Hand-over note after the visit to a specialist gripper maker who sells through dealers.

**What they need.** A pneumatic two-jaw parallel gripper for loading lathes, gripping from outside. It has to keep its part when the air fails, and to push the part home in the chuck as the jaws let go. Dealers sell it to small turning shops that fit their own fingers. About 400 a year.

**Work**
- Part: 3 kg, gripped about 30 mm above the jaws, sometimes hanging straight down.
- Travel: 10 mm per jaw, opened or closed in 0.1 s.
- Air: 4 to 8 bar, normally 6. It must still open at 4.
- At 6 bar, smooth fingers (friction 0.1) must hold the part. With no air and the arm at rest, serrated ones (0.2) must.
- One jaw must stand a 1200 N pull straight away from the body.
- Seating: push the part at least the last 5 mm against the chuck's stop, spindle horizontal.
- About a million cycles a year, in oil mist with some chips.

**Room.** At most 155 mm long with the jaws open, 65 wide, 105 high and 1.6 kg.

**What it meets**
- Fingers up to 28 mm wide. Each takes two M5 screws 13 mm apart with 8 mm centring sleeves; the inner screws stand 80 mm apart when closed.
- Arm adapter: two feet with a gap of 65 mm, 25 mm deep. Four M6 screws on 77 x 20 mm, and two 5 mm dowels 77 mm apart.
- Two M7 air fittings, both on one side.
- Dealers stock 4 mm round magnetic switches and 4 mm proximity switches. Either should fit.

**Money and shop.** List price near €850, so about €300 to make. They are a small machining shop. There is no budget for moulds or casting tools, and the one fitter has no time to match parts by hand.

## Design

**Holding on with no air**

The hardest case is a part hanging straight down after the air has gone. It weighs 3 × 9.81 = 29.4 N, and whatever pushes parts into the chuck also pushes this one out of the fingers. I allow that device 15 N, so the grip must resist 44.4 N. Serrated fingers at friction 0.2 then need 111 N per jaw, or 222 N in all. Smooth ones at 0.1 need twice that, but only with air on.

Check valves could trap the air, but they leak in time and don't help if the leak is in the gripper. I choose a closing spring.

**One piston or two**

Two cylinders could lie along the jaws. A 25 mm piston gives 295 N at 6 bar, enough for one jaw, and it would fit. But each jaw then needs its own spring, and racks and a pinion must keep the pair in step. With €300 to spend, I prefer one upright piston that lifts a double wedge. Its two sloping hooks slide in the jaws, drive them both ways and keep them together.

The slope stands at 40° to the piston axis, so 12 mm of piston gives 12 × tan 40° = 10.07 mm per jaw. The hooks' play takes 2 × 0.06/cos 40° = 0.16 mm of that. With friction of 0.1 on hook and guide, the jaws together get (cos 40° − 0.1 sin 40°)/(sin 40° + 0.1 cos 40°) − 0.1 = 0.875 of the piston force. I take off another 5% for seals. The spring must therefore give 222/0.83 = 267 N with the jaws closed. At 45° the factor falls to 0.72, and the same spring would hold only 37 N. At 30° the piston needs 17.3 mm, which lengthens both cylinder and wedge chamber by 5.3 mm. That makes the gripper about 102 mm high, close to the limit, and heavier.

The spring has 3.5 mm wire, 32 mm outside diameter and 5.5 working coils, about 12 N/mm. From 68 mm free to 45.5 mm fitted it gives 270 N, and 414 N with the jaws open. Its stress then is 8 × 414 × 28.5/(π × 3.5³) × 1.17 = 820 MPa. At a million cycles a year that calls for valve spring wire, ground and shot peened.

Opening at 4 bar sets the bore. A 36 mm piston gives 407 N, less than the spring. At 42 mm it gives 554 N, and 112 N is left after seals and spring. Closing at 6 bar, the 14 mm rod leaves 739 N of pull. With the spring that is 1009 N, or about 840 N at the jaws.

**A cylinder between the adapter's feet**

The spring must stand above the piston, so I make the piston a cup, with the spring round the rod inside it. The skirt hangs into a separate cap 63 mm long, which drops into the adapter's gap. The skirt carries a filled PTFE guide band, and a bronze bush in the cylinder roof guides the rod. They stand 37 mm apart closed and 25 mm open.

They need that distance. If the part touches one jaw first, one hook takes the whole pull. At 8 bar near full opening that is 985 + 414 = 1399 N, which gives 1364 N sideways. The hook is loaded 23 mm above the bush's middle and 14 mm off the axis, so the band takes (1364 × 23 − 1399 × 14)/25 = 0.47 kN, or 3 MPa on 40 × 4 mm. The bush sees about 1.8 kN on 14 × 12.75 mm, or 10 MPa. That is a mean; the bronze's edge pressure has still to be worked out. The band needs an endurance test, and the bush with it.

Housing, cap and piston are aluminium 6061-T6, machined and hard anodised. A steel housing alone would weigh about 1.6 kg, the whole allowance. Jaws and wedge are 16MnCr5, case hardened and ground on their working faces.

**Jaws that fit any housing**

Rolling guides would run more finely, but they add bought rails and their setting to every gripper. I use a plain T-slot with a 16 mm neck and a 29 × 13.5 mm bar. Play is 0.08 mm before anodising and about 0.055 after. With ±0.02 on each slot face and ±0.01 on the jaw, which the model doesn't state yet, the tightest pair still has 0.005 mm, so the fitter matches nothing. The price is slight rock at the fingers.

With friction of 0.1 and the part 30 mm above the jaws, the hook's downward force keeps each jaw on the slot floor. Past about 38 mm the lips start to carry load and friction takes some grip.

The 1200 N pull is worst with the jaw open, when it crowds onto the last 9 mm of slot. Each lip takes 600 N, 8.9 mm from the middle of a 13 mm wall. That gives 21 MPa of bending and 5 MPa of tension. The slot's 11 mm floor takes the same moment. At the 4.1 mm hole for a proximity switch it reaches 600 × 8.9 × 6/(4.9 × 11²) = 54 MPa, or about 57 MPa with the 6 mm clamp hole that crosses it. Peak pressure under the lip is about 42 MPa.

The outer finger sleeve ends 57 mm from the centre, so jaws and body end at 60.

**A pusher that must not beat the grip**

A central plunger is out, because the wedge rises to 0.5 mm under the cover there. I use an H-shaped plate on four pins at the corners. Two 12 mm bars leave 31 mm between them for the 28 mm fingers, and that makes the body 55 mm wide. It also puts the pins 6 mm from the side faces, with only 2.5 mm of wall outside each guide.

Sliding 3 kg in a horizontal chuck at friction 0.2 takes 5.9 N. Four light springs give 9 N with the plate out and 15 N pressed, which uses up my allowance. Hanging down, plate and pins add about 1.3 N of their own weight. Travel is 5.5 mm.

So soft a pusher jams if its pins splay. The plate is therefore cut from 42CrMo4 sold hardened and tempered, and isn't quenched after milling. Two flats key each pin, so its screw turns from above alone.

**Air, switches and bought parts**

Both M7 ports are on the front; the left opens and the right closes. Drillings of 3 to 3.3 mm lead to the chambers. At 160 mm/s the piston displaces 0.22 l/s, about 31 m/s in a drilling, and the stroke takes 0.075 s. An outside bistable 5/2 valve keeps the grip in an emergency stop. There is no cable inside.

Magnetic switches slide into two grooves in the front and read a magnet strip that runs all round the piston. Proximity switches stand under the jaws and read adjustable steel cams. Seals, strips, screws, air plugs and dowels are bought.

**Putting it together**

The bush goes in from below and the jaws from the ends. The wedge comes down from above and draws the jaws in. Spring and piston follow from below. An M6 x 30 screw catches while the spring is still free, winds it up, and lets it down again in service. Then come cap, pins, pusher springs and plugs, and last the cover and plate from above. Off the arm, each plug pulls out by its M3 thread.

**Check against the brief**

- 3 kg, smooth fingers, 6 bar: met, 84 N against 46 N at the closed end, with the pusher's weight.
- 3 kg, serrated fingers, no air: missed by about 1 N at the closed end, which gives 45 N against 44 N plus the pusher's 1.3 N of weight; the open end gives 69 N. That can drop a hanging part on a hand. Before release the closing spring must give (2 × 29.4 + 15 + 1.3)/(0.2 × 0.83) = 452 N closed, with the part's weight counted twice as is usual for grippers, and the bore must grow to open against it at 4 bar, which will cost width and mass. The model doesn't have these changes yet: it still has the 270 N spring and the 42 mm bore. Smooth fingers won't hold the full mass.
- Travel: missed by 0.09 mm, as 10.07 − 0.16 = 9.91 mm. The piston's stroke, still 12 mm in the model, must grow to 12.2 mm plus its tolerance. Time: 0.075 s estimated from an assumed 160 mm/s, to be tested.
- Opening at 4 bar: met, 112 N spare at full opening.
- 8 bar: met for static strength; the thinnest cylinder wall, 3.7 mm, sees 0.8 × 21/3.7 = 4.5 MPa, and the cap's 4 mm floor about 1.5 × 1255 × 0.75/(π × 4²) = 28 MPa under the seated piston, against a yield of about 240 MPa for 6061-T6. Fatigue at the floor's sharp inner corner isn't shown and needs its own sum.
- 1200 N on a jaw: met, 26 MPa in the slot wall and 57 MPa in its floor. Even three times that at the holes' edges, 171 MPa, is below the same yield.
- Seating: travel met, 5.5 mm; the push in a real chuck is to be tested.
- Size: met, 140.1 x 55 x 91.5 mm with jaws open and pusher out, against 155 x 65 x 105 mm.
- Mass: about 1.4 kg estimated, to be weighed.
- Fingers: met with a condition. The jaws lie 3 mm below the body's top in a 16 mm channel, so a wider finger needs a narrower foot, more than 3 mm high.
- Adapter, fittings and both switch types: met, but proximity switches need cross clamps, which aren't included. The cap clears the gap by 1 mm a side and 2 mm in depth.
- A million cycles: to be tested. The guides have no wipers, so chips and missed greasing are the risk. Wipers at the slot's ends must be added before that test.
- Cost: not costed; the pieces must be priced at 400 a year against the €300. One piston, interchangeable jaws and no moulds or castings serve it.

Two more points are open. The pusher's springs block the side mounting holes, so the buyer must be asked whether anyone needs them. The thin walls beside its pins dislike side knocks, and must be thickened within the 65 mm width or guarded.

design.py (build123d, millimetres) builds the pieces and their assembly, and ends with product, the parts list, where each made piece names the folder of its shop programs. Its other words: bodies: what moves as one, the first standing still; joins: how the copies of a body hold; joints: a tree, each at 0 in the pose drawn; flexible: thin and springy; stops: copies that meet at the end of a range; couples: gears, screws, belts and cables; springs: their two ends; order: each copy with the way it comes from, and how far; show: about six seconds of the product at work; in_place: wound, tied or threaded where it sits; yearly: how many are made in a year; spec: the ratings, loads, sizes and flows of such a product; aside: pushed off its place meanwhile; drives: what moves each axis; tools: tool points with their payload; tolerances: datums, sizes and fits that matter, by piece.

FILE: design.py
"""Size-100 pneumatic two-jaw parallel gripper: wedge-hook drive, closing spring and spring pusher.

X runs along the jaws' travel and Z up the piston. Heights named *_Z count from the cap's underside,
with the jaws closed and the pusher out.
"""
from math import cos, pi, radians, sin, tan
from typing import NamedTuple

from build123d import *


class Drilling(NamedTuple):
    """A hole: diameter, depth at full diameter, countersunk mouth, metric thread, its depth, and the point's angle."""
    d: float
    depth: float
    mouth: float = 0
    thread: float = 0
    thread_depth: float = 0
    point: float = 140

    @property
    def tip(self):
        return round(self.d / 2 / tan(radians(self.point / 2)), 3)


def corners(x, y):
    return [(-x, -y), (x, -y), (x, y), (-x, y)]


def pair(x, other):
    return [(-x, other), (x, other)]


# Body
LENGTH, WIDTH, TOP_Z = 120, 55, 81
MID_LENGTH, STEP_Z, FOOT_Z = 94, 47, 23
CAP_LENGTH, CAP_Z = 63, 29.5
RECESS_LENGTH = CAP_LENGTH + 0.2
EDGE, SMALL_EDGE = 0.6, 0.4

# Jaw guide and jaws
NECK_W, SLOT_W, SLOT_H, SLOT_Z = 16, 29, 13.5, 58
LIP_Z = SLOT_Z + SLOT_H
GUIDE_PLAY = 0.08  # anodising takes 0.025 of it
GUIDE_TOLERANCE = 0.02  # plus or minus, on each running face of the slot: all are finished in one set-up
JAW_Z, JAW_H = SLOT_Z + GUIDE_PLAY / 2, 20
JAW_NECK_W, JAW_BAR_W, JAW_BAR_H = NECK_W - GUIDE_PLAY, SLOT_W - 0.4, SLOT_H - GUIDE_PLAY
JAW_NOSE_X, JAW_END_X = 0.5, LENGTH / 2
FINGER_AT = [(40, 0), (53, 0)]
FINGER_HOLE = Drilling(4.2, 12.5, 0, 5, 10.5)
SLEEVE_SEAT = Drilling(8, 2.5, 8.6, point=180)  # H7, for a finger's 8 mm centring sleeve
NECK_RELIEF_W, NECK_RELIEF_H = 2.6, 0.25  # run-out for the grinding wheel, which also holds grease
CAM_GROOVE_W, CAM_GROOVE_H, CAM_GROOVE_R = 6, 5, 0.5

# Wedge drive
STROKE, WEDGE_ANGLE = 12, 40
JAW_STROKE = STROKE * tan(radians(WEDGE_ANGLE))
WEDGE_Z, WEDGE_H, WEDGE_L = 58.5, 10, 43
HOOK_W, WEB_W, WEB_R = 12, 5.5, 0.5
HOOK_ROOT, HOOK_INNER, HOOK_OUTER = 8.5, 13.5, 18.5  # square to the slope, from the rod's shoulder
HOOK_PLAY, HOOK_GAP = 0.06, 0.25  # at each working face, and at each free one
ROD_D, ROD_PLAY, ROD_Z = 14, 0.05, 15
ROD_L = WEDGE_Z - ROD_Z
ROD_LEAD, ROD_LEAD_L, ROD_RELIEF_D, ROD_RELIEF_W = 0.4, 1.1, 13.5, 1.5
ROD_THREAD = Drilling(5, 31, 7.5, 6, 27.5)
PISTON_SCREW_L = 30  # has two turns in the rod while the spring is still free, so it winds the spring up and lets it down

# Cylinder
BORE, BORE_LEAD, BORE_LEAD_L, ROOF_Z = 42, 0.6, 1, 52
ROOM_D, SHOULDER_Z = 40, 4  # in the cap: the guide band's bore, and the piston's stop
ROD_SEAL, PISTON_SEAL = (14, 1.78), (36.17, 2.62)  # X-rings AS568-015 and -127, squeezed 11 to 12%

# Rod bush: bronze, pressed into the roof from below, so that the air holds it on its shoulder.
BUSH_SEAT_D, BUSH_PRESS, BUSH_NECK_H, BUSH_D, BUSH_H = 18, 0.035, 5.8, 23, 11
BUSH_BORE = ROD_D + 0.02  # pressing closes it by 0.02
PRESS_LEAD, PRESS_LEAD_L, SEAT_EDGE = 0.15, 0.6, 0.3  # lead-ins of pressed pieces and their seats
ROD_GROOVE_D, ROD_GROOVE_W, ROD_GROOVE_LIP = 17.1, 2.15, 1.5
BUSH_SEAL, BUSH_SEAL_SEAT = (BUSH_SEAT_D, 1), Drilling(20.8, 0.75, point=180)

# Piston: only its seal and its guide band touch the bores
PISTON_D, PISTON_H, SKIRT_D, SKIRT_H = BORE - 0.4, ROOF_Z - STROKE - SHOULDER_Z, ROOM_D - 0.6, 26
LAND_LEAD, LAND_LEAD_L = 0.3, 0.7
PISTON_FOOT_D, PISTON_FOOT_H, RIM_D, RIM_H = 24, 1, 37.5, 2
HEEL_D, HEEL_H = 37, 6.5  # lets air from the inlet under the piston
NOTCH_W, NOTCH_H = 6, 1.5  # lets air across the rim
PISTON_GROOVE_D, PISTON_GROOVE_W, PISTON_GROOVE_H = 37.35, 3.15, 30.5  # heights are those of a groove's middle
STRIP_W, STRIP_T, STRIP_GROOVE_W = 4, 1.5, 4.15  # section of the guide band and of the magnet
BAND_GROOVE_D, BAND_H, BAND_GAP = 36.9, 10, 2  # ISO 10766 groove for a bore of 40; air passes the gap
MAGNET_GROOVE_D, MAGNET_H, MAGNET_GAP = 36.2, 21, 0.3  # the magnet runs all round, so piston and wedge need no clocking
CUP_D, CUP_FLOOR, ROD_SEAT = 33, 4.5, ROD_Z - SHOULDER_Z
HUB_D, HUB_H = 17, 20  # centres the piston on 7.5 of the ground rod
PISTON_HOLE_D, WASHER_SEAT_D, WASHER_SEAT_H = 6.4, 12, 7.5
WASHER_D, WASHER_BORE, WASHER_T = 11, 6.7, 1

# Closing spring: 270 N closed and 414 N open, which is 535 to 820 MPa with the curvature factor, 0.44 Rm of its peened wire
SPRING_D, SPRING_WIRE, SPRING_COILS, SPRING_FREE = 32, 3.5, 5.5, 68
SPRING_SEAT_D, SPRING_SEAT_W, SPRING_SEAT_H = CUP_D, 5, 2
SPRING_Z = SHOULDER_Z + CUP_FLOOR
SPRING_L = ROOF_Z + SPRING_SEAT_H - SPRING_Z

# Cap joint
CAP_SCREW_AT, CAP_SCREW_THREAD = corners(20.5, 21), Drilling(4.2, 13, 5.4, 5, 10.5)
CAP_SCREW_HOLE, CAP_COUNTERBORE = Drilling(5.5, CAP_Z), Drilling(9.5, 18.5, 10.1, point=180)
DOWEL_AT, DOWEL_D, DOWEL_L = pair(26, 10), 3, 8
DOWEL_SEAT = Drilling(DOWEL_D + 0.03, 4.5, 3.6)  # reamed in one holding with each bore; slip fits, the dowels are shut in
CAP_SEAL, CAP_GROOVE_D, CAP_GROOVE_W, SEAL_DEPTH = (44, 1.5), 47.4, 2, 1.15
PASSAGE_SEAL, PASSAGE_SEAT = (3.5, 1.5), Drilling(6.8, SEAL_DEPTH, point=180)

# Air ways: the left port opens the jaws, the right one closes them
PORT_AT, PORT = pair(28.5, 37), Drilling(6, 21, 7.2, 7, 9)  # ISO 16030 M7 ports: the fitting seals on the flat front, 12 across
PURGE_Z, PURGE = 64.5, Drilling(4.2, 14, 0, 5, 10)  # M5 purge ports
CROSS_AT, CROSS = (24.5, 51.5), Drilling(3.3, 29.5, 4.3, 4, 9)  # plugged way from the right riser to the roof
PASSAGE_AT, PASSAGE_D = pair(26.5, -9), 3
RISERS = [Drilling(PASSAGE_D, z + 1.5 - CAP_Z) for z in (PORT_AT[0][1], CROSS_AT[1])]
BASE_PORT = Drilling(4.2, 8, 5.4, 5, 6.4)  # M5
INLET_D, INLET_H, UPPER_INLET_AT, LOWER_INLET_AT, LOWER_INLET_Z = 25, 3, (13, 0), (-15.5, -2.5), 7  # scallops into the chambers
PLUG_L, PLUG_SINK, BASE_PLUG_SINK = 5, 3.5, 0.2  # plugs go in with thread sealant

# Mounting and sensors
MOUNT_X = 38.5
SIDE_MOUNT_AT = pair(MOUNT_X, 45)
SIDE_MOUNT_HOLE, SIDE_COUNTERBORE = Drilling(5.5, WIDTH), Drilling(10, 14, 10.8, point=180)  # for ISO 4762 M5, only with the pusher's springs out
BASE_MOUNT_AT, BASE_MOUNT = corners(MOUNT_X, 10), Drilling(5, 15, 6.4, 6, 12)
BASE_DOWEL_AT, BASE_DOWEL = pair(MOUNT_X, 0), Drilling(5, 9, 5.6)  # H7, for ISO 2338 dowels
GROOVE_X, GROOVE_MOUTH, GROOVE_END_Z = 10, 2.5, 56  # C-slots for 4 mm round magnetic switches
GROOVE_D, GROOVE_SINK = 4.2, 2.6
GROOVE_AT = pair(GROOVE_X, GROOVE_SINK - WIDTH / 2)
GROOVE_HOLE = Drilling(GROOVE_D, GROOVE_END_Z - CAP_Z)
CLAMP_X = 54.5
CLAMP_AT, CLAMP_HOLE = pair(CLAMP_X, 53.5), Drilling(6, WIDTH, 6.8)  # for a proximity switch's cross clamp
SENSOR_AT, SENSOR_HOLE = pair(CLAMP_X, 0), Drilling(4.1, SLOT_Z - STEP_Z + 0.5)  # for 4 mm proximity switches, narrower than the cam groove
ACCESSORY = Drilling(2.5, 7, 3.6, 3, 5.5)
TOP_ACCESSORY_AT, END_ACCESSORY_AT = corners(49, 22), pair(23, 74.5)

# Switch cams: each is tightened against the head of its setting screw, which a key turns through the window in the jaw's end.
# The screw forms its own thread in an acetal nut, whose grip keeps the setting. The switch (4 mm, flush, range 0.8)
# stands 0.35 under the cam, 0.4 under the head and 1.4 under the shank, so it reads head and cam as one.
CAM_D, CAM_L, CAM_EDGE, CAM_AXIS_H = 4.6, 3.5, 0.2, 2.5
CAM_THREAD, CAM_PITCH, CAM_SCREW_L, CAM_HEAD_H = Drilling(2.05, CAM_L, 0, 2.5, CAM_L), 0.45, 20, 2.5
CAM_RELIEF = Drilling(2.7, 1.4)  # clears the three pitches of run-out under an ISO 4762 head
CAM_TRIPS = (2, 9.5)  # jaw travel at which each head arrives: the left says "gripped" from 2 to 8, the right "open"
CAM_NUT_X, CAM_NUT_SEAT = 33.5, Drilling(10, 5.5, 10.6, point=180)  # the nut also shuts the groove against dirt
CAM_NUT_D, CAM_NUT_H, CAM_NUT_PILOT = CAM_NUT_SEAT.d + 0.1, 5.3, 2.1

# Centre cover
COVER_L, COVER_W, COVER_T, COVER_R = 41, 38, 2, 1
TONGUE_L, TONGUE_W, TONGUE_H = 2.2, NECK_W - 0.2, 2.85  # shuts the channel down to the jaws at each end
COVER_SCREW_AT = corners(10, 13)
COVER_THREAD, COVER_HOLE = Drilling(2.05, 7, 2.8, 2.5, 5.5), Drilling(2.9, COVER_T, 5.7)

# Pusher
PLATE_L, PLATE_T, BAR_W, BRIDGE_L, PLATE_R, PLATE_CORNER = 90, 5, 12, 36, 2.5, 0.6
PUSHER_STROKE = 5.5
PLATE_Z = TOP_Z + PUSHER_STROKE
RELIEF_L, RELIEF_W, RELIEF_H, RELIEF_R = 47, 39, 2.3, 3.5  # clears the cover
PIN_AT, PIN_BORE = corners(MOUNT_X, (WIDTH - BAR_W) / 2), 7
PIN_D = PIN_BORE - 0.12  # play for the pitch and squareness of four pins on one plate
PIN_FLATS, PIN_FLATS_H = 5.8, 2  # key the pin to the plate, so that its screw is done and undone from above alone
PIN_SEAT_L, PIN_SEAT_W, PIN_SEAT_H = 9, PIN_FLATS + 0.2, 1.8
PLATE_HOLE = Drilling(4.5, PLATE_T, 9.1)
PIN_STOP_Z, PIN_HEAD_D, PIN_HEAD_H, PIN_SPIGOT_D, PIN_SPIGOT_H = 59, 7.6, 2.5, 5.8, 2
PIN_RELIEF_D, PIN_RELIEF_W, PIN_EDGE = 6.5, 1.1, 0.3
PIN_L = PLATE_Z + PIN_SEAT_H - PIN_STOP_Z
PIN_THREAD = Drilling(3.3, 11, 4.3, 4, 8.5)
PIN_GUIDE = Drilling(PIN_BORE, TOP_Z - PIN_STOP_Z, 7.6)
GREASE_POCKET_AT, GREASE_POCKET = corners(35, 22), Drilling(2.5, 3, 3.6)  # opens into each pin's guide
SPRING_BORE = Drilling(7.9, PIN_STOP_Z - FOOT_Z, point=180)
SPRING_PLUG_SEAT = Drilling(8.5, 8, 9.1, point=180)  # the plug is pressed home on its step, and the robot's adapter lies behind it
SPRING_PLUG_D, SPRING_PLUG_L = SPRING_PLUG_SEAT.d + 0.06, 7.5
PULLING_THREAD = Drilling(2.5, 7, 3.4, 3, 5.5)  # draws the plug out
PUSH_SPRING_D, PUSH_SPRING_WIRE, PUSH_SPRING_COILS, PUSH_SPRING_FREE = 7.3, 0.6, 17, 34.5  # all four: 9 N out, 15 N pressed
PUSH_SPRING_Z = FOOT_Z + SPRING_PLUG_SEAT.depth
PUSH_SPRING_L = PIN_STOP_Z - PIN_HEAD_H - PUSH_SPRING_Z

ON_BASE = (Align.CENTER, Align.CENTER, Align.MIN)
UP, DOWN, FRONT, REAR = (0, 0, 1), (0, 0, -1), (0, -1, 0), (0, 1, 0)
SLOPE_NORMAL = Vector(cos(radians(WEDGE_ANGLE)), 0, sin(radians(WEDGE_ANGLE)))
HOOK_IN_JAW = (WEDGE_Z - JAW_Z) * SLOPE_NORMAL.Z  # the same slopes, from the jaw's origin
JAW_FACE = HOOK_IN_JAW + HOOK_ROOT + HOOK_GAP
JAW_LIP = HOOK_IN_JAW + HOOK_INNER - HOOK_PLAY
JAW_RAMP = HOOK_IN_JAW + HOOK_OUTER + HOOK_PLAY


def slope(distance):
    """A plane parallel to the right hook: its x runs across the gripper, its y up the slope."""
    return Plane(SLOPE_NORMAL * distance, (0, 1, 0), SLOPE_NORMAL)


def slope_x(distance, z):
    return (distance - z * SLOPE_NORMAL.Z) / SLOPE_NORMAL.X


def symmetric(half):
    """A whole outline, anticlockwise, from its right half."""
    return half + [(-u, v) for u, v in reversed(half)]


def drill(hole, points, facing):
    """Cuts a Drilling at each point of a face that looks toward facing."""
    r, wide = hole.d / 2, (hole.thread or hole.d) / 2
    side = [(hole.mouth / 2, 0), (wide, wide - hole.mouth / 2)] if hole.mouth else [(wide, 0)]
    if hole.thread:
        side += [(wide, -hole.thread_depth), (r, -hole.thread_depth)]
    outline = [(0, 0), *side, (r, -hole.depth), (0, -hole.depth - hole.tip)]
    cutter = Solid.revolve(Face(Wire.make_polygon([(u, 0, v) for u, v in outline])), 360, Axis.Z)
    add([Plane(point, z_dir=facing) * cutter for point in points], mode=Mode.SUBTRACT)


def at_z(points, z):
    return [(x, y, z) for x, y in points]


def at_y(points, y):
    return [(x, y, z) for x, z in points]


HOUSING_OUTLINE = symmetric([
    (RECESS_LENGTH / 2, CAP_Z), (RECESS_LENGTH / 2, FOOT_Z + EDGE), (RECESS_LENGTH / 2 + EDGE, FOOT_Z),
    (MID_LENGTH / 2 - EDGE, FOOT_Z), (MID_LENGTH / 2, FOOT_Z + EDGE), (MID_LENGTH / 2, STEP_Z),
    (LENGTH / 2 - EDGE, STEP_Z), (LENGTH / 2, STEP_Z + EDGE), (LENGTH / 2, TOP_Z - EDGE), (LENGTH / 2 - EDGE, TOP_Z)])
CAP_OUTLINE = symmetric([
    (CAP_LENGTH / 2 - EDGE, 0), (CAP_LENGTH / 2, EDGE), (CAP_LENGTH / 2, CAP_Z - EDGE), (CAP_LENGTH / 2 - EDGE, CAP_Z)])
JAW_OUTLINE = symmetric([
    (JAW_BAR_W / 2 - EDGE, 0), (JAW_BAR_W / 2, EDGE), (JAW_BAR_W / 2, JAW_BAR_H - EDGE), (JAW_BAR_W / 2 - EDGE, JAW_BAR_H),
    (JAW_NECK_W / 2, JAW_BAR_H), (JAW_NECK_W / 2, JAW_H - EDGE), (JAW_NECK_W / 2 - EDGE, JAW_H)])


def slot_outline(grow=0.0):
    """The T-slot's section in y and z."""
    bar, neck, lip = SLOT_W / 2 + grow, NECK_W / 2 + grow, LIP_Z + grow
    return symmetric([(bar, SLOT_Z - grow), (bar, lip), (neck, lip), (neck, TOP_Z + 1)])


def make_housing():
    with BuildPart() as housing:
        with BuildSketch(Plane.XZ):
            Polygon(*HOUSING_OUTLINE, align=None)
        extrude(amount=WIDTH / 2, both=True)
        chamfer(housing.faces().filter_by(Axis.Y).edges(), EDGE)

        # T-slot, with chamfered lips and a lead-in at each end
        with BuildSketch(Plane.YZ):
            Polygon(*slot_outline(), align=None)
            Polygon(*symmetric([(NECK_W / 2, TOP_Z - EDGE), (NECK_W / 2 + EDGE, TOP_Z)]), align=None)
        extrude(amount=LENGTH / 2, both=True, mode=Mode.SUBTRACT)
        for side in (-1, 1):
            for grow in (0, SMALL_EDGE):
                with BuildSketch(Plane.YZ.offset(side * (LENGTH / 2 - SMALL_EDGE + grow))):
                    Polygon(*slot_outline(grow), align=None)
            loft(ruled=True, mode=Mode.SUBTRACT)

        # Cylinder bore, spring seat, and the seats of the rod bush and its O-ring
        bore, bush, seat, ring = BORE / 2, BUSH_SEAT_D / 2, SPRING_SEAT_D / 2, ROOF_Z + BUSH_SEAL_SEAT.depth
        with BuildSketch(Plane.XZ):
            Polygon((0, CAP_Z), (bore + BORE_LEAD, CAP_Z), (bore, CAP_Z + BORE_LEAD_L), (bore, ROOF_Z),
                    (BUSH_SEAL_SEAT.d / 2, ROOF_Z), (BUSH_SEAL_SEAT.d / 2, ring), (bush + SEAT_EDGE, ring),
                    (bush, ring + SEAT_EDGE), (bush, SLOT_Z), (0, SLOT_Z), align=None)
            with Locations((seat - SPRING_SEAT_W, ROOF_Z)):
                Rectangle(SPRING_SEAT_W, SPRING_SEAT_H, align=Align.MIN)
        revolve(axis=Axis.Z, mode=Mode.SUBTRACT)

        # Air ways
        with Locations((*UPPER_INLET_AT, ROOF_Z - INLET_H)):
            Cylinder(INLET_D / 2, INLET_H, align=ON_BASE, mode=Mode.SUBTRACT)
        drill(PORT, at_y(PORT_AT, -WIDTH / 2), FRONT)
        drill(CROSS, at_y([CROSS_AT], -WIDTH / 2), FRONT)
        for riser, point in zip(RISERS, at_z(PASSAGE_AT, CAP_Z)):
            drill(riser, [point], DOWN)
        drill(PURGE, [(0, -WIDTH / 2, PURGE_Z)], FRONT)
        drill(PURGE, [(0, WIDTH / 2, PURGE_Z)], REAR)

        # Cap, cover and pusher
        drill(CAP_SCREW_THREAD, at_z(CAP_SCREW_AT, CAP_Z), DOWN)
        drill(DOWEL_SEAT, at_z(DOWEL_AT, CAP_Z), DOWN)
        drill(COVER_THREAD, at_z(COVER_SCREW_AT, TOP_Z), UP)
        drill(SPRING_BORE, at_z(PIN_AT, FOOT_Z), DOWN)
        drill(SPRING_PLUG_SEAT, at_z(PIN_AT, FOOT_Z), DOWN)
        drill(GREASE_POCKET, at_z(GREASE_POCKET_AT, TOP_Z), UP)
        drill(PIN_GUIDE, at_z(PIN_AT, TOP_Z), UP)

        # Mounting holes
        drill(BASE_MOUNT, at_z(BASE_MOUNT_AT, FOOT_Z), DOWN)
        drill(BASE_DOWEL, at_z(BASE_DOWEL_AT, FOOT_Z), DOWN)
        drill(SIDE_COUNTERBORE, at_y(SIDE_MOUNT_AT, -WIDTH / 2), FRONT)
        drill(SIDE_MOUNT_HOLE, at_y(SIDE_MOUNT_AT, -WIDTH / 2), FRONT)
        drill(ACCESSORY, at_z(TOP_ACCESSORY_AT, TOP_Z), UP)
        for side in (-1, 1):
            drill(ACCESSORY, [(side * LENGTH / 2, y, z) for y, z in END_ACCESSORY_AT], (side, 0, 0))

        # Sensor seats and grooves
        drill(CLAMP_HOLE, at_y(CLAMP_AT, -WIDTH / 2), FRONT)
        drill(SENSOR_HOLE, at_z(SENSOR_AT, STEP_Z), DOWN)
        drill(GROOVE_HOLE, at_z(GROOVE_AT, CAP_Z), DOWN)
        with BuildSketch(Plane.XZ.offset(WIDTH / 2)):
            with Locations(*pair(GROOVE_X, GROOVE_END_Z / 2)):
                SlotOverall(GROOVE_END_Z, GROOVE_MOUTH, rotation=90)
        extrude(amount=-GROOVE_SINK, mode=Mode.SUBTRACT)
    return housing.part


def make_spring_cap():
    with BuildPart() as cap:
        with BuildSketch(Plane.XZ):
            Polygon(*CAP_OUTLINE, align=None)
        extrude(amount=WIDTH / 2, both=True)
        chamfer(cap.faces().filter_by(Axis.Y).edges(), SMALL_EDGE)

        # Bore for the guide band, and O-ring groove
        with BuildSketch(Plane.XZ):
            Polygon((0, SHOULDER_Z), (ROOM_D / 2, SHOULDER_Z), (ROOM_D / 2, CAP_Z - EDGE), (ROOM_D / 2 + EDGE, CAP_Z), (0, CAP_Z), align=None)
            with Locations((CAP_GROOVE_D / 2, CAP_Z)):
                Rectangle(CAP_GROOVE_W, SEAL_DEPTH, align=Align.MAX)
        revolve(axis=Axis.Z, mode=Mode.SUBTRACT)

        # Air ways
        with Locations((*LOWER_INLET_AT, LOWER_INLET_Z)):
            Cylinder(INLET_D / 2, INLET_H, align=ON_BASE, mode=Mode.SUBTRACT)
        drill(Drilling(PASSAGE_D, CAP_Z), at_z(PASSAGE_AT, CAP_Z), UP)
        drill(PASSAGE_SEAT, at_z(PASSAGE_AT, CAP_Z), UP)
        drill(BASE_PORT, at_z(PASSAGE_AT, 0), DOWN)

        # Screws, dowels and sensor grooves
        drill(CAP_SCREW_HOLE, at_z(CAP_SCREW_AT, 0), DOWN)
        drill(CAP_COUNTERBORE, at_z(CAP_SCREW_AT, 0), DOWN)
        drill(DOWEL_SEAT, at_z(DOWEL_AT, CAP_Z), UP)
        with BuildSketch():
            with Locations(*GROOVE_AT):
                Circle(GROOVE_D / 2)
                Rectangle(GROOVE_MOUTH, GROOVE_SINK, align=(Align.CENTER, Align.MAX))
        extrude(amount=CAP_Z, mode=Mode.SUBTRACT)
    return cap.part


def make_base_jaw():
    with BuildPart() as jaw:
        with BuildSketch(Plane.YZ.offset(JAW_NOSE_X)):
            Polygon(*JAW_OUTLINE, align=None)
        extrude(amount=JAW_END_X - JAW_NOSE_X)
        chamfer(jaw.faces().sort_by(Axis.X)[-1].edges(), SMALL_EDGE)

        # Sloping nose with the oblique T-recess for the hook
        for start, end, width in ((0, JAW_FACE, SLOT_W), (JAW_FACE, JAW_LIP, WEB_W + 2 * WEB_R),
                                  (JAW_LIP, JAW_RAMP, HOOK_W + 2 * HOOK_GAP)):
            with BuildSketch(slope(start)):
                Rectangle(width, 3 * JAW_H)
            extrude(amount=end - start, mode=Mode.SUBTRACT)

        # Cam groove, grinding reliefs and finger face
        with BuildSketch(Plane.YZ):
            RectangleRounded(CAM_GROOVE_W, 2 * CAM_GROOVE_H, CAM_GROOVE_R)
            with Locations(*pair((JAW_NECK_W + NECK_RELIEF_W) / 2, JAW_BAR_H - NECK_RELIEF_H / 2)):
                Rectangle(NECK_RELIEF_W, NECK_RELIEF_H)
        extrude(amount=JAW_END_X, mode=Mode.SUBTRACT)
        drill(CAM_NUT_SEAT, [(CAM_NUT_X, 0, 0)], DOWN)
        drill(FINGER_HOLE, at_z(FINGER_AT, JAW_H), UP)
        drill(SLEEVE_SEAT, at_z(FINGER_AT, JAW_H), UP)
    return jaw.part


def make_switch_cam():
    with BuildPart() as cam:
        Cylinder(CAM_D / 2, CAM_L, align=ON_BASE)
        chamfer(cam.edges().filter_by(GeomType.CIRCLE).sort_by(Axis.Z)[-1], CAM_EDGE)
        Hole(CAM_THREAD.thread / 2)
        drill(CAM_RELIEF, [(0, 0, CAM_L)], UP)
    return cam.part


def make_cam_nut():
    r, top = CAM_NUT_D / 2, CAM_NUT_SEAT.depth
    with BuildPart() as nut:
        with BuildSketch(Plane.XZ):
            Polygon((0, top - CAM_NUT_H), (r, top - CAM_NUT_H), (r, top - PRESS_LEAD), (r - PRESS_LEAD, top), (0, top), align=None)
        revolve(axis=Axis.Z)
        with Locations(Plane((0, 0, CAM_AXIS_H), z_dir=(1, 0, 0))):
            Hole(CAM_NUT_PILOT / 2)
    return nut.part


def make_wedge():
    rod, relief = (ROD_D - ROD_PLAY) / 2, ROD_RELIEF_D / 2
    with BuildPart() as wedge:
        # One hook: its sloping back, and a groove on each side for the jaw's lips
        Box(WEDGE_L / 2, HOOK_W, WEDGE_H, align=(Align.MIN, Align.CENTER, Align.MIN))
        split(bisect_by=slope(HOOK_OUTER), keep=Keep.BOTTOM)
        groove = slope((HOOK_ROOT + HOOK_INNER) / 2)
        with BuildSketch(Plane(groove.origin, groove.x_dir, groove.y_dir)):
            with Locations(*pair((WEB_W + HOOK_W) / 2, 0)):
                RectangleRounded(HOOK_W, HOOK_INNER - HOOK_ROOT, WEB_R)
        extrude(amount=WEDGE_L / 2, both=True, mode=Mode.SUBTRACT)
        mirror(about=Plane.YZ)

        # Rod, with a lead-in for the seal and a grinding relief
        with BuildSketch(Plane.XZ):
            Polygon((0, -ROD_L), (rod - ROD_LEAD, -ROD_L), (rod, ROD_LEAD_L - ROD_L), (rod, -ROD_RELIEF_W),
                    (relief, -ROD_RELIEF_W), (relief, 0), (0, 0), align=None)
        revolve(axis=Axis.Z)
        drill(ROD_THREAD, [(0, 0, -ROD_L)], DOWN)
    return wedge.part


def make_rod_bush():
    rod, neck, body, c = BUSH_BORE / 2, (BUSH_SEAT_D + BUSH_PRESS) / 2, BUSH_D / 2, SMALL_EDGE
    with BuildPart() as bush:
        with BuildSketch(Plane.XZ):
            Polygon((rod, -BUSH_H), (body - EDGE, -BUSH_H), (body, EDGE - BUSH_H), (body, 0), (neck, 0),
                    (neck, BUSH_NECK_H - PRESS_LEAD_L), (neck - PRESS_LEAD, BUSH_NECK_H), (rod + c, BUSH_NECK_H),
                    (rod, BUSH_NECK_H - c), align=None)
            with Locations((0, ROD_GROOVE_LIP - BUSH_H)):
                Rectangle(ROD_GROOVE_D / 2, ROD_GROOVE_W, align=Align.MIN, mode=Mode.SUBTRACT)
        revolve(axis=Axis.Z)
    return bush.part


PISTON_GROOVES = {"seal": (PISTON_GROOVE_D, PISTON_GROOVE_W, PISTON_GROOVE_H),
                  "magnet": (MAGNET_GROOVE_D, STRIP_GROOVE_W, MAGNET_H),
                  "guide band": (BAND_GROOVE_D, STRIP_GROOVE_W, BAND_H)}


def make_piston():
    head, skirt, heel, cup, hub, rod = (d / 2 for d in (PISTON_D, SKIRT_D, HEEL_D, CUP_D, HUB_D, ROD_D))
    land, c = PISTON_H - RIM_H, SMALL_EDGE
    with BuildPart() as piston:
        with BuildSketch(Plane.XZ):
            Polygon((WASHER_SEAT_D / 2, 0), (PISTON_FOOT_D / 2, 0), (PISTON_FOOT_D / 2, PISTON_FOOT_H),
                    (heel - c, PISTON_FOOT_H), (heel, PISTON_FOOT_H + c), (heel, HEEL_H),
                    (skirt - c, HEEL_H), (skirt, HEEL_H + c), (skirt, SKIRT_H),
                    (head - LAND_LEAD, SKIRT_H), (head, SKIRT_H + LAND_LEAD_L),
                    (head, land - c), (head - c, land), (RIM_D / 2, land), (RIM_D / 2, PISTON_H),
                    (cup + c, PISTON_H), (cup, PISTON_H - c), (cup, CUP_FLOOR), (hub, CUP_FLOOR), (hub, HUB_H),
                    (rod + c, HUB_H), (rod, HUB_H - c), (rod, ROD_SEAT), (PISTON_HOLE_D / 2, ROD_SEAT),
                    (PISTON_HOLE_D / 2, WASHER_SEAT_H), (WASHER_SEAT_D / 2, WASHER_SEAT_H), align=None)
            for d, width, height in PISTON_GROOVES.values():
                with Locations((d / 2, height)):
                    Rectangle(head, width, align=(Align.MIN, Align.CENTER), mode=Mode.SUBTRACT)
        revolve(axis=Axis.Z)
        with Locations((0, 0, PISTON_H - NOTCH_H)):
            Box(BORE, NOTCH_W, NOTCH_H, align=ON_BASE, mode=Mode.SUBTRACT)
    return piston.part


def make_centre_cover():
    with BuildPart() as cover:
        with BuildSketch():
            RectangleRounded(COVER_L, COVER_W, COVER_R)
        extrude(amount=COVER_T)
        with BuildSketch():
            with Locations(*pair((COVER_L - TONGUE_L) / 2, 0)):
                Rectangle(TONGUE_L, TONGUE_W)
        extrude(amount=-TONGUE_H)
        drill(COVER_HOLE, at_z(COVER_SCREW_AT, COVER_T), UP)
    return cover.part


def make_pusher_plate():
    with BuildPart() as plate:
        with BuildSketch() as outline:
            Rectangle(BRIDGE_L, WIDTH)
            with GridLocations(0, WIDTH - BAR_W, 1, 2):
                Rectangle(PLATE_L, BAR_W)
            chamfer(outline.vertices().filter_by(lambda v: abs(v.X) > BRIDGE_L), PLATE_CORNER)
            fillet(outline.vertices().filter_by(lambda v: abs(v.X) < BRIDGE_L and abs(v.Y) < WIDTH / 2 - 1), PLATE_R)
        extrude(amount=PLATE_T)
        with BuildSketch():
            RectangleRounded(RELIEF_L, RELIEF_W, RELIEF_R)
        extrude(amount=RELIEF_H, mode=Mode.SUBTRACT)
        drill(PLATE_HOLE, at_z(PIN_AT, PLATE_T), UP)
        with BuildSketch():
            with Locations(*PIN_AT):
                SlotOverall(PIN_SEAT_L, PIN_SEAT_W)
        extrude(amount=PIN_SEAT_H, mode=Mode.SUBTRACT)
        chamfer(plate.edges(Select.LAST).group_by(Axis.Z)[0], SEAT_EDGE)
    return plate.part


def make_guide_pin():
    pin, head, spigot, relief, c = PIN_D / 2, PIN_HEAD_D / 2, PIN_SPIGOT_D / 2, PIN_RELIEF_D / 2, PIN_EDGE
    end = -PIN_HEAD_H - PIN_SPIGOT_H
    with BuildPart() as guide_pin:
        with BuildSketch(Plane.XZ):
            Polygon((0, end), (spigot - c, end), (spigot, end + c), (spigot, -PIN_HEAD_H), (head, -PIN_HEAD_H), (head, 0),
                    (relief, 0), (relief, PIN_RELIEF_W), (pin, PIN_RELIEF_W), (pin, PIN_L - c), (pin - c, PIN_L),
                    (0, PIN_L), align=None)
        revolve(axis=Axis.Z)
        drill(PIN_THREAD, [(0, 0, PIN_L)], UP)
        with Locations(*[(0, side * (PIN_FLATS + PIN_D) / 2, PIN_L - PIN_FLATS_H) for side in (-1, 1)]):
            Box(PIN_D, PIN_D, PIN_FLATS_H, align=ON_BASE, mode=Mode.SUBTRACT)
    return guide_pin.part


def make_spring_plug():
    r, spigot, c = SPRING_PLUG_D / 2, PIN_SPIGOT_D / 2, PIN_EDGE
    with BuildPart() as plug:
        with BuildSketch(Plane.XZ):
            Polygon((0, -SPRING_PLUG_L), (r, -SPRING_PLUG_L), (r, -PRESS_LEAD_L), (r - PRESS_LEAD, 0), (spigot, 0),
                    (spigot, PIN_SPIGOT_H - c), (spigot - c, PIN_SPIGOT_H), (0, PIN_SPIGOT_H), align=None)
        revolve(axis=Axis.Z)
        drill(PULLING_THREAD, [(0, 0, -SPRING_PLUG_L)], DOWN)
    return plug.part


def tube(outer, inner, length):
    with BuildPart() as ring:
        with BuildSketch():
            Circle(outer / 2)
            Circle(inner / 2, mode=Mode.SUBTRACT)
        extrude(amount=length)
    return ring.part


def make_retention_spring():
    return tube(SPRING_D, SPRING_D - 2 * SPRING_WIRE, SPRING_L)


def make_pusher_spring():
    return tube(PUSH_SPRING_D, PUSH_SPRING_D - 2 * PUSH_SPRING_WIRE, PUSH_SPRING_L)


# Standard parts
def socket_screw(d, length, head, key, socket_depth):
    """head: its outline from the shank up to its top face."""
    point, top = min(0.12 * d, 0.6), head[-1][1]
    with BuildPart() as screw:
        with BuildSketch(Plane.XZ):
            Polygon((0, -length), (d / 2 - point, -length), (d / 2, point - length), *head, (0, top), align=None)
        revolve(axis=Axis.Z)
        with BuildSketch(Plane.XY.offset(top)):
            RegularPolygon(key / 2, 6, major_radius=False)
        extrude(amount=-socket_depth, mode=Mode.SUBTRACT)
    return screw.part


def make_cap_screw(d, length):  # ISO 4762
    across, key = {2.5: (4.5, 2), 5: (8.5, 4), 6: (10, 5)}[d]
    return socket_screw(d, length, [(d / 2, 0), (across / 2, 0), (across / 2, 0.9 * d), (0.45 * across, d)], key, 0.55 * d)


def make_countersunk_screw(d, length):  # ISO 10642
    return socket_screw(d, length, [(d / 2, -0.62 * d), (1.12 * d, 0)], {2.5: 1.5, 4: 2.5}[d], 0.44 * d)


def make_set_screw(d, length):  # ISO 4026
    return socket_screw(d, length, [(d / 2, 0)], {4: 2, 5: 2.5}[d], min(0.39 * length, 2))


def make_plain_pin(d, length, edge):
    with BuildPart() as pin:
        Cylinder(d / 2, length, align=ON_BASE)
        chamfer(pin.edges().filter_by(GeomType.CIRCLE), edge)
    return pin.part


def make_strip(groove_d, gap):
    """Bought strip, cut to length and laid round a groove of the piston."""
    with BuildPart() as strip:
        with BuildSketch():
            Circle(groove_d / 2 + STRIP_T)
            Circle(groove_d / 2, mode=Mode.SUBTRACT)
            Rectangle(gap, groove_d, align=(Align.CENTER, Align.MIN), mode=Mode.SUBTRACT)
        extrude(amount=STRIP_W / 2, both=True)
    return strip.part


def make_o_ring(bore, cord):
    with BuildPart() as ring:
        Torus((bore + cord) / 2, cord / 2)
    return ring.part


def make_x_ring(middle_d, cord):
    """Four lobes round a square core, centred in its groove."""
    lobe = 0.21 * cord
    with BuildPart() as ring:
        with BuildSketch(Plane.XZ):
            with Locations((middle_d / 2, 0)):
                Rectangle(0.76 * cord, 0.76 * cord)
                with GridLocations(cord - 2 * lobe, cord - 2 * lobe, 2, 2):
                    Circle(lobe)
        revolve(axis=Axis.Z)
    return ring.part

if __name__ == "__main__":
    jaw, cam, guide_pin, pusher_spring = make_base_jaw(), make_switch_cam(), make_guide_pin(), make_pusher_spring()
    cam_nut, cam_screw, cap_screw = make_cam_nut(), make_cap_screw(CAM_THREAD.thread, CAM_SCREW_L), make_cap_screw(5, 20)
    plate_screw, cover_screw = make_countersunk_screw(4, 10), make_countersunk_screw(2.5, 6)
    port_plug, spring_plug = make_set_screw(5, PLUG_L), make_spring_plug()
    dowel, passage_ring = make_plain_pin(DOWEL_D, DOWEL_L, 0.3), make_o_ring(*PASSAGE_SEAL)
    piston_seal = make_x_ring((BORE + PISTON_GROOVE_D) / 2, PISTON_SEAL[1])
    rod_seal = make_x_ring((ROD_D - ROD_PLAY + ROD_GROOVE_D) / 2, ROD_SEAL[1])
    jaw_places = [Location((0, 0, JAW_Z), (0, 0, turn)) for turn in (180, 0)]
    cam_places = [place * Location((CLAMP_X - trip - CAM_HEAD_H, 0, CAM_AXIS_H), (0, 90, 0)) for place, trip in zip(jaw_places, CAM_TRIPS)]
    from_below, from_front, from_rear = (180, 0, 0), (90, 0, 0), (-90, 0, 0)
    plug_y, head_sink = WIDTH / 2 - PLUG_SINK, 0.05

    assembly = Compound(children=[
        Location() * make_housing(),  # Housing-1
        Location() * make_spring_cap(),  # Spring cap-1
        *[place * jaw for place in jaw_places],  # Base jaw
        *[place * Pos(0, 0, -CAM_L) * cam for place in cam_places],  # Switch cam
        *[place * cam_screw for place in cam_places],  # Cam screw
        *[place * Pos(CAM_NUT_X, 0, 0) * cam_nut for place in jaw_places],  # Cam nut
        Location((0, 0, ROOF_Z)) * make_rod_bush(),  # Rod bush-1
        Location((0, 0, ROOF_Z + BUSH_SEAL_SEAT.depth / 2)) * make_o_ring(*BUSH_SEAL),  # Bush O-ring-1
        Location((0, 0, WEDGE_Z)) * make_wedge(),  # Wedge-1
        Location((0, 0, SHOULDER_Z)) * make_piston(),  # Piston-1
        Location((0, 0, SHOULDER_Z + WASHER_SEAT_H - WASHER_T)) * tube(WASHER_D, WASHER_BORE, WASHER_T),  # Sealing washer-1
        Location((0, 0, SHOULDER_Z + WASHER_SEAT_H - WASHER_T), from_below) * make_cap_screw(6, PISTON_SCREW_L),  # Piston screw-1
        Location((0, 0, SHOULDER_Z + MAGNET_H)) * make_strip(MAGNET_GROOVE_D, MAGNET_GAP),  # Magnet-1
        Location((0, 0, SHOULDER_Z + BAND_H)) * make_strip(BAND_GROOVE_D, BAND_GAP),  # Guide band-1
        Location((0, 0, SHOULDER_Z + PISTON_GROOVE_H)) * piston_seal,  # Piston seal-1
        Location((0, 0, ROOF_Z - BUSH_H + ROD_GROOVE_LIP + ROD_GROOVE_W / 2)) * rod_seal,  # Rod seal-1
        Location((0, 0, SPRING_Z)) * make_retention_spring(),  # Retention spring-1
        Location((0, 0, CAP_Z - SEAL_DEPTH / 2)) * make_o_ring(*CAP_SEAL),  # Cap O-ring-1
        *[Location(point) * passage_ring for point in at_z(PASSAGE_AT, CAP_Z - SEAL_DEPTH / 2)],  # Passage O-ring
        *[Location(point) * dowel for point in at_z(DOWEL_AT, CAP_Z - DOWEL_L / 2)],  # Cap dowel
        *[Location(point, from_below) * cap_screw for point in at_z(CAP_SCREW_AT, CAP_COUNTERBORE.depth)],  # Cap screw
        *[Location(point, from_below) * port_plug for point in at_z(PASSAGE_AT, BASE_PLUG_SINK)],  # Port plug
        Location((0, -plug_y, PURGE_Z), from_front) * port_plug,  # Port plug-3
        Location((0, plug_y, PURGE_Z), from_rear) * port_plug,  # Port plug-4
        Location((CROSS_AT[0], -plug_y, CROSS_AT[1]), from_front) * make_set_screw(4, 4),  # Drilling plug-1
        Location((0, 0, TOP_Z)) * make_centre_cover(),  # Centre cover-1
        *[Location(point) * cover_screw for point in at_z(COVER_SCREW_AT, TOP_Z + COVER_T - head_sink)],  # Cover screw
        Location((0, 0, PLATE_Z)) * make_pusher_plate(),  # Pusher plate-1
        *[Location(point) * guide_pin for point in at_z(PIN_AT, PIN_STOP_Z)],  # Guide pin
        *[Location(point) * plate_screw for point in at_z(PIN_AT, PLATE_Z + PLATE_T - head_sink)],  # Plate screw
        *[Location(point) * pusher_spring for point in at_z(PIN_AT, PUSH_SPRING_Z)],  # Pusher spring
        *[Location(point) * spring_plug for point in at_z(PIN_AT, PUSH_SPRING_Z)],  # Spring plug
    ])


def copies(name, count):
    return [f"{name}-{n + 1}" for n in range(count)]


ALLOY = "aluminium 6061-T6"
CASE_STEEL = "case-hardening steel 16MnCr5"
OLIVE, BLACK = "#4b5646 anodised aluminium", "blackened steel"
ACETAL = {"material": "acetal (POM)", "finish": "black plastic"}
NITRILE = {"material": "rubber NBR", "finish": "black rubber"}
JAW_SPREAD = 22  # so far out the jaws clear the wedge on its way in
RATED_BAR, MOST_BAR = 6, 8
PUSH_PER_BAR, PULL_PER_BAR = 0.1 * pi * BORE ** 2 / 4, 0.1 * pi * (BORE ** 2 - ROD_D ** 2) / 4  # N
GRIP_Z = 110  # where the user's fingers hold the part

product = {
    "name": "Pneumatic two-jaw parallel gripper, size 100, with closing spring and pusher",
    "yearly": 400,
    "pieces": {
        "Housing": {"folder": "housing", "material": ALLOY, "finish": OLIVE},
        "Spring cap": {"folder": "spring_cap", "material": ALLOY, "finish": OLIVE},
        "Base jaw": {"folder": "base_jaw", "material": CASE_STEEL, "finish": "steel"},
        "Switch cam": {"folder": "switch_cam", "material": "steel C45", "finish": BLACK},
        "Cam nut": {"folder": "cam_nut", **ACETAL},
        "Rod bush": {"folder": "rod_bush", "material": "phosphor bronze", "finish": "bronze"},
        "Wedge": {"folder": "wedge", "material": CASE_STEEL, "finish": "steel"},
        "Piston": {"folder": "piston", "material": ALLOY, "finish": OLIVE},
        "Retention spring": {"folder": "retention_spring", "material": "spring steel", "finish": "#55524e steel"},  # valve spring wire EN 10270-2 VDSiCr
        "Centre cover": {"folder": "centre_cover", "material": ALLOY, "finish": "#16181a anodised aluminium"},
        "Pusher plate": {"folder": "pusher_plate", "material": "alloy steel 42CrMo4", "finish": "#77736e steel"},  # hardened and tempered as sold, so that the pin seats stay true
        "Guide pin": {"folder": "guide_pin", "material": CASE_STEEL, "finish": "steel"},
        "Pusher spring": {"folder": "pusher_spring", "material": "spring steel", "finish": "#55524e steel"},
        "Spring plug": {"folder": "spring_plug", **ACETAL},
        "Cam screw": {"bought": f"socket cap screw DIN 912 M{CAM_THREAD.thread}x{CAM_SCREW_L}", "material": "steel", "finish": BLACK, "grams": 0.9,
                      "threads": [{"male": True, "d": CAM_THREAD.thread, "pitch": CAM_PITCH, "from": [0, 0, 0], "to": [0, 0, -CAM_L]},  # in the tapped cam
                                  {"male": True, "d": CAM_THREAD.thread, "pitch": -CAM_PITCH, "from": [0, 0, -CAM_L], "to": [0, 0, -CAM_SCREW_L]}]},  # the same thread forms the nut's
        "Piston screw": {"bought": f"ISO4762 M6x{PISTON_SCREW_L}", "finish": BLACK},
        "Cap screw": {"bought": "ISO4762 M5x20", "finish": BLACK},
        "Cover screw": {"bought": "ISO10642 M2.5x6", "finish": BLACK},
        "Plate screw": {"bought": "ISO10642 M4x10", "finish": BLACK},
        "Port plug": {"bought": "ISO4026 M5x5", "finish": BLACK},
        "Drilling plug": {"bought": "ISO4026 M4x4", "finish": BLACK},
        "Cap dowel": {"bought": "ISO2338 3x8"},
        "Sealing washer": {"bought": "self-centring bonded sealing washer M6, 6.7 x 11 x 1, steel with NBR lip", "material": "steel", "finish": "zinc steel", "grams": 0.5},
        "Magnet": {"bought": f"flexible magnet strip {STRIP_W} x {STRIP_T} for pistons, rubber-bonded NdFeB, poles on its edges", "grams": 3.5, **NITRILE},
        "Guide band": {"bought": f"piston guide strip {STRIP_W} x {STRIP_T}, carbon-filled PTFE", "material": "PTFE", "finish": "dark grey plastic", "grams": 1.5, "flexible": True},
        "Piston seal": {"bought": "X-ring seal {}x{} NBR 70".format(*PISTON_SEAL), "grams": 0.8, **NITRILE},
        "Rod seal": {"bought": "X-ring seal {}x{} NBR 70".format(*ROD_SEAL), "grams": 0.2, **NITRILE},
        "Bush O-ring": {"bought": "ORING {}x{}".format(*BUSH_SEAL), **NITRILE},
        "Cap O-ring": {"bought": "ORING {}x{}".format(*CAP_SEAL), **NITRILE},
        "Passage O-ring": {"bought": "ORING {}x{}".format(*PASSAGE_SEAL), **NITRILE},
    },
    "bodies": {
        "housing": ["Housing-1", "Spring cap-1"],
        "piston": ["Piston-1", "Wedge-1", "Sealing washer-1", "Piston screw-1", "Piston seal-1", "Magnet-1", "Guide band-1"],
        "left jaw": ["Base jaw-1", "Switch cam-1", "Cam screw-1", "Cam nut-1"],
        "right jaw": ["Base jaw-2", "Switch cam-2", "Cam screw-2", "Cam nut-2"],
        "pusher": ["Pusher plate-1", *copies("Guide pin", 4), *copies("Plate screw", 4)],
    },
    "joins": [
        ["Rod bush-1", "Housing-1", "press"],
        ["Magnet-1", "Piston-1", "glue"],
        *[[nut, jaw, "press"] for nut, jaw in zip(copies("Cam nut", 2), copies("Base jaw", 2))],
        *[[plug, "Housing-1", "press"] for plug in copies("Spring plug", 4)],
    ],
    "joints": [
        {"name": "piston", "type": "slide", "on": "housing", "moves": "piston", "at": [0, 0, ROOF_Z], "axis": UP, "range": [0, STROKE]},
        {"name": "left jaw", "type": "slide", "on": "housing", "moves": "left jaw", "at": [-MOUNT_X, 0, SLOT_Z + SLOT_H / 2], "axis": [-1, 0, 0], "range": [0, JAW_STROKE]},
        {"name": "right jaw", "type": "slide", "on": "housing", "moves": "right jaw", "at": [MOUNT_X, 0, SLOT_Z + SLOT_H / 2], "axis": [1, 0, 0], "range": [0, JAW_STROKE]},
        {"name": "pusher", "type": "slide", "on": "housing", "moves": "pusher", "at": [*PIN_AT[0], TOP_Z], "axis": DOWN, "range": [0, PUSHER_STROKE]},
    ],
    "couples": [
        {"follows": "left jaw", "drive": "piston", "ratio": JAW_STROKE / STROKE, "between": ["Base jaw-1", "Wedge-1"]},
        {"follows": "right jaw", "drive": "piston", "ratio": JAW_STROKE / STROKE, "between": ["Base jaw-2", "Wedge-1"]},
    ],
    "stops": [
        {"joint": "piston", "at": 0, "between": ["Piston-1", "Spring cap-1"]},
        {"joint": "piston", "at": STROKE, "between": ["Piston-1", "Housing-1"]},
        {"joint": "pusher", "at": 0, "between": ["Guide pin-1", "Housing-1"]},
        {"joint": "pusher", "at": PUSHER_STROKE, "between": ["Pusher plate-1", "Housing-1"]},
    ],
    "springs": [
        {"copy": "Retention spring-1", "from": ["piston", [0, 0, SPRING_Z]], "to": ["housing", [0, 0, SPRING_Z + SPRING_L]]},
        *[{"copy": spring, "from": ["housing", [x, y, PUSH_SPRING_Z]], "to": ["pusher", [x, y, PUSH_SPRING_Z + PUSH_SPRING_L]]}
          for spring, (x, y) in zip(copies("Pusher spring", 4), PIN_AT)],
    ],
    # Supply: air at 4 to 8 bar from an outside bistable 5/2 valve, to the two M7 ports. The gripper has no electric
    # part; the user's 24 V switches slide into the grooves and read the piston's magnet, or stand under the jaws and read the cams.
    # At 6 bar the piston pulls 739 N; after seal drag and friction of 0.1 the jaws close with 615 N in all,
    # and the spring adds 225 N or more, which stay if the air fails. A hanging 3 kg and the pressed pusher load the grip
    # with 44 N: at 6 bar it holds 84 N with smooth fingers (friction 0.1), and without air 45 to 69 N with serrated ones (0.2).
    "drives": [{"joint": "piston", "by": ["Housing-1", "Piston-1"], "rated": round(RATED_BAR * PULL_PER_BAR), "peak": round(MOST_BAR * PULL_PER_BAR), "speed": 160}],
    "tools": [{"on": "Base jaw-2", "at": [0, 0, GRIP_Z], "payload_kg": 3}],
    "order": [
        {"put": ["Housing-1"]},
        {"group": "bush", "steps": [
            {"put": ["Rod bush-1"]},
            {"put": ["Rod seal-1"], "from": DOWN, "travel": 10},
            {"put": ["Bush O-ring-1"], "from": UP, "travel": 10}]},
        {"put": ["@bush"], "from": DOWN, "travel": 40},
        {"put": ["Drilling plug-1", "Port plug-3"], "from": FRONT, "travel": 12},
        {"put": ["Port plug-4"], "from": REAR, "travel": 12},
        *[step for n, name, side in ((1, "left jaw", -1), (2, "right jaw", 1)) for step in (
            {"group": f"{name} cam", "steps": [
                {"put": [f"Switch cam-{n}"]},  # held in a collet
                {"put": [f"Cam screw-{n}"], "from": [side, 0, 0], "travel": 25},  # its head is tightened on the cam, 0.5 N m
                {"put": [f"Cam nut-{n}"], "from": [-side, 0, 0], "travel": 20}]},
            {"group": name, "steps": [
                {"put": [f"Base jaw-{n}"]},
                {"put": [f"@{name} cam"], "from": DOWN, "travel": 10}]},  # the cam, lying in the groove, clocks the nut
            {"put": [f"@{name}"], "from": [side, 0, 0], "travel": 65})],
        {"put": ["Wedge-1"], "from": UP, "travel": 75,
         "aside": {f"{name}-{n}": [side * JAW_SPREAD, 0, 0] for n, side in ((1, -1), (2, 1)) for name in ("Base jaw", "Switch cam", "Cam screw", "Cam nut")}},
        {"put": ["Retention spring-1"], "from": DOWN, "travel": 50},
        {"group": "piston", "steps": [
            {"put": ["Piston-1"]},
            {"put": ["Magnet-1"], "in_place": "wound"},
            {"put": ["Guide band-1"], "in_place": "wound"},
            {"put": ["Piston seal-1"], "from": UP, "travel": 12}]},
        {"put": ["@piston"], "from": DOWN, "travel": 45},  # set on the free spring, any way round; the nest keeps the jaws closed
        {"group": "piston screw", "steps": [
            {"put": ["Piston screw-1"]},
            {"put": ["Sealing washer-1"], "from": UP, "travel": 35}]},  # its lip keeps it on the screw
        {"put": ["@piston screw"], "from": DOWN, "travel": 45},  # draws the piston onto the rod; 6 N m, which the sealing washer's seat bears
        {"group": "cap", "steps": [
            {"put": ["Spring cap-1"]},
            {"put": copies("Port plug", 2), "from": DOWN, "travel": 10},
            {"put": copies("Cap dowel", 2), "from": UP, "travel": 10},
            {"put": ["Cap O-ring-1", *copies("Passage O-ring", 2)], "from": UP, "travel": 10}]},
        {"put": ["@cap"], "from": DOWN, "travel": 40},
        {"put": copies("Cap screw", 4), "from": DOWN, "travel": 45},  # crosswise, 6 N m
        {"put": copies("Guide pin", 4), "from": DOWN, "travel": 90},  # flats to front and rear
        {"put": copies("Pusher spring", 4), "from": DOWN, "travel": 60},
        {"put": copies("Spring plug", 4), "from": DOWN, "travel": 35},
        {"put": ["Centre cover-1"], "from": UP, "travel": 10},
        {"put": copies("Cover screw", 4), "from": UP, "travel": 12},
        {"put": ["Pusher plate-1"], "from": UP, "travel": 10},
        {"put": copies("Plate screw", 4), "from": UP, "travel": 15},  # tightened with the plate down, so that the pins line up in their guides
    ],
    "show": [
        {"move": {"piston": STROKE}, "seconds": 1},
        {"move": {"pusher": PUSHER_STROKE}, "seconds": 1},
        {"move": {"piston": 0}, "seconds": 1.2},
        {"move": {"piston": STROKE}, "seconds": 1.2},
        {"move": {"pusher": 0}, "seconds": 0.6},
        {"move": {"piston": 0}, "seconds": 1},
    ],
    # The T-slot's running faces: both flanks of the neck, both lips and the floor
    "tolerances": {"Housing": {"general": "ISO 2768-mK", "features": [
        {"at": [MOUNT_X, y, z], "place": GUIDE_TOLERANCE}
        for y, z in (*pair(NECK_W / 2, (LIP_Z + TOP_Z) / 2), *pair((NECK_W + SLOT_W) / 4, LIP_Z), (0, SLOT_Z))]}},
    "spec": {
        "size": [LENGTH, WIDTH, PLATE_Z + PLATE_T],
        "grams": 1400,
        "work": [{"drive": "piston", "by": "fluid", "out": out, "travel": 10, "newtons": 335, "rated": round(RATED_BAR * PUSH_PER_BAR)}
                 for out in ("left jaw", "right jaw")],
        "loads": [{"in": "Housing-1", "bar": MOST_BAR}, {"in": "Spring cap-1", "bar": MOST_BAR},
                  {"on": "Base jaw-2", "newtons": 1200, "way": UP, "at": [(FINGER_AT[0][0] + FINGER_AT[1][0]) / 2, 0, JAW_Z + JAW_H]}],
        "mates": [["Housing-1", "M7"], ["Housing-1", "M5"], ["Housing-1", "M6"], ["Base jaw-1", "M5"]],
        "flows": [
            {"of": "air", "bar": RATED_BAR, "in": [PORT_AT[0][0], 2 - WIDTH / 2, PORT_AT[0][1]], "out": [-16, 0, SHOULDER_Z + PISTON_FOOT_H / 2], "open": {"piston": STROKE}, "bore": 2},
            {"of": "air", "bar": RATED_BAR, "in": [PORT_AT[1][0], 2 - WIDTH / 2, PORT_AT[1][1]], "out": [18, 0, ROOF_Z - INLET_H / 2], "open": {"piston": 0}, "bore": 2},
        ],
    },
}
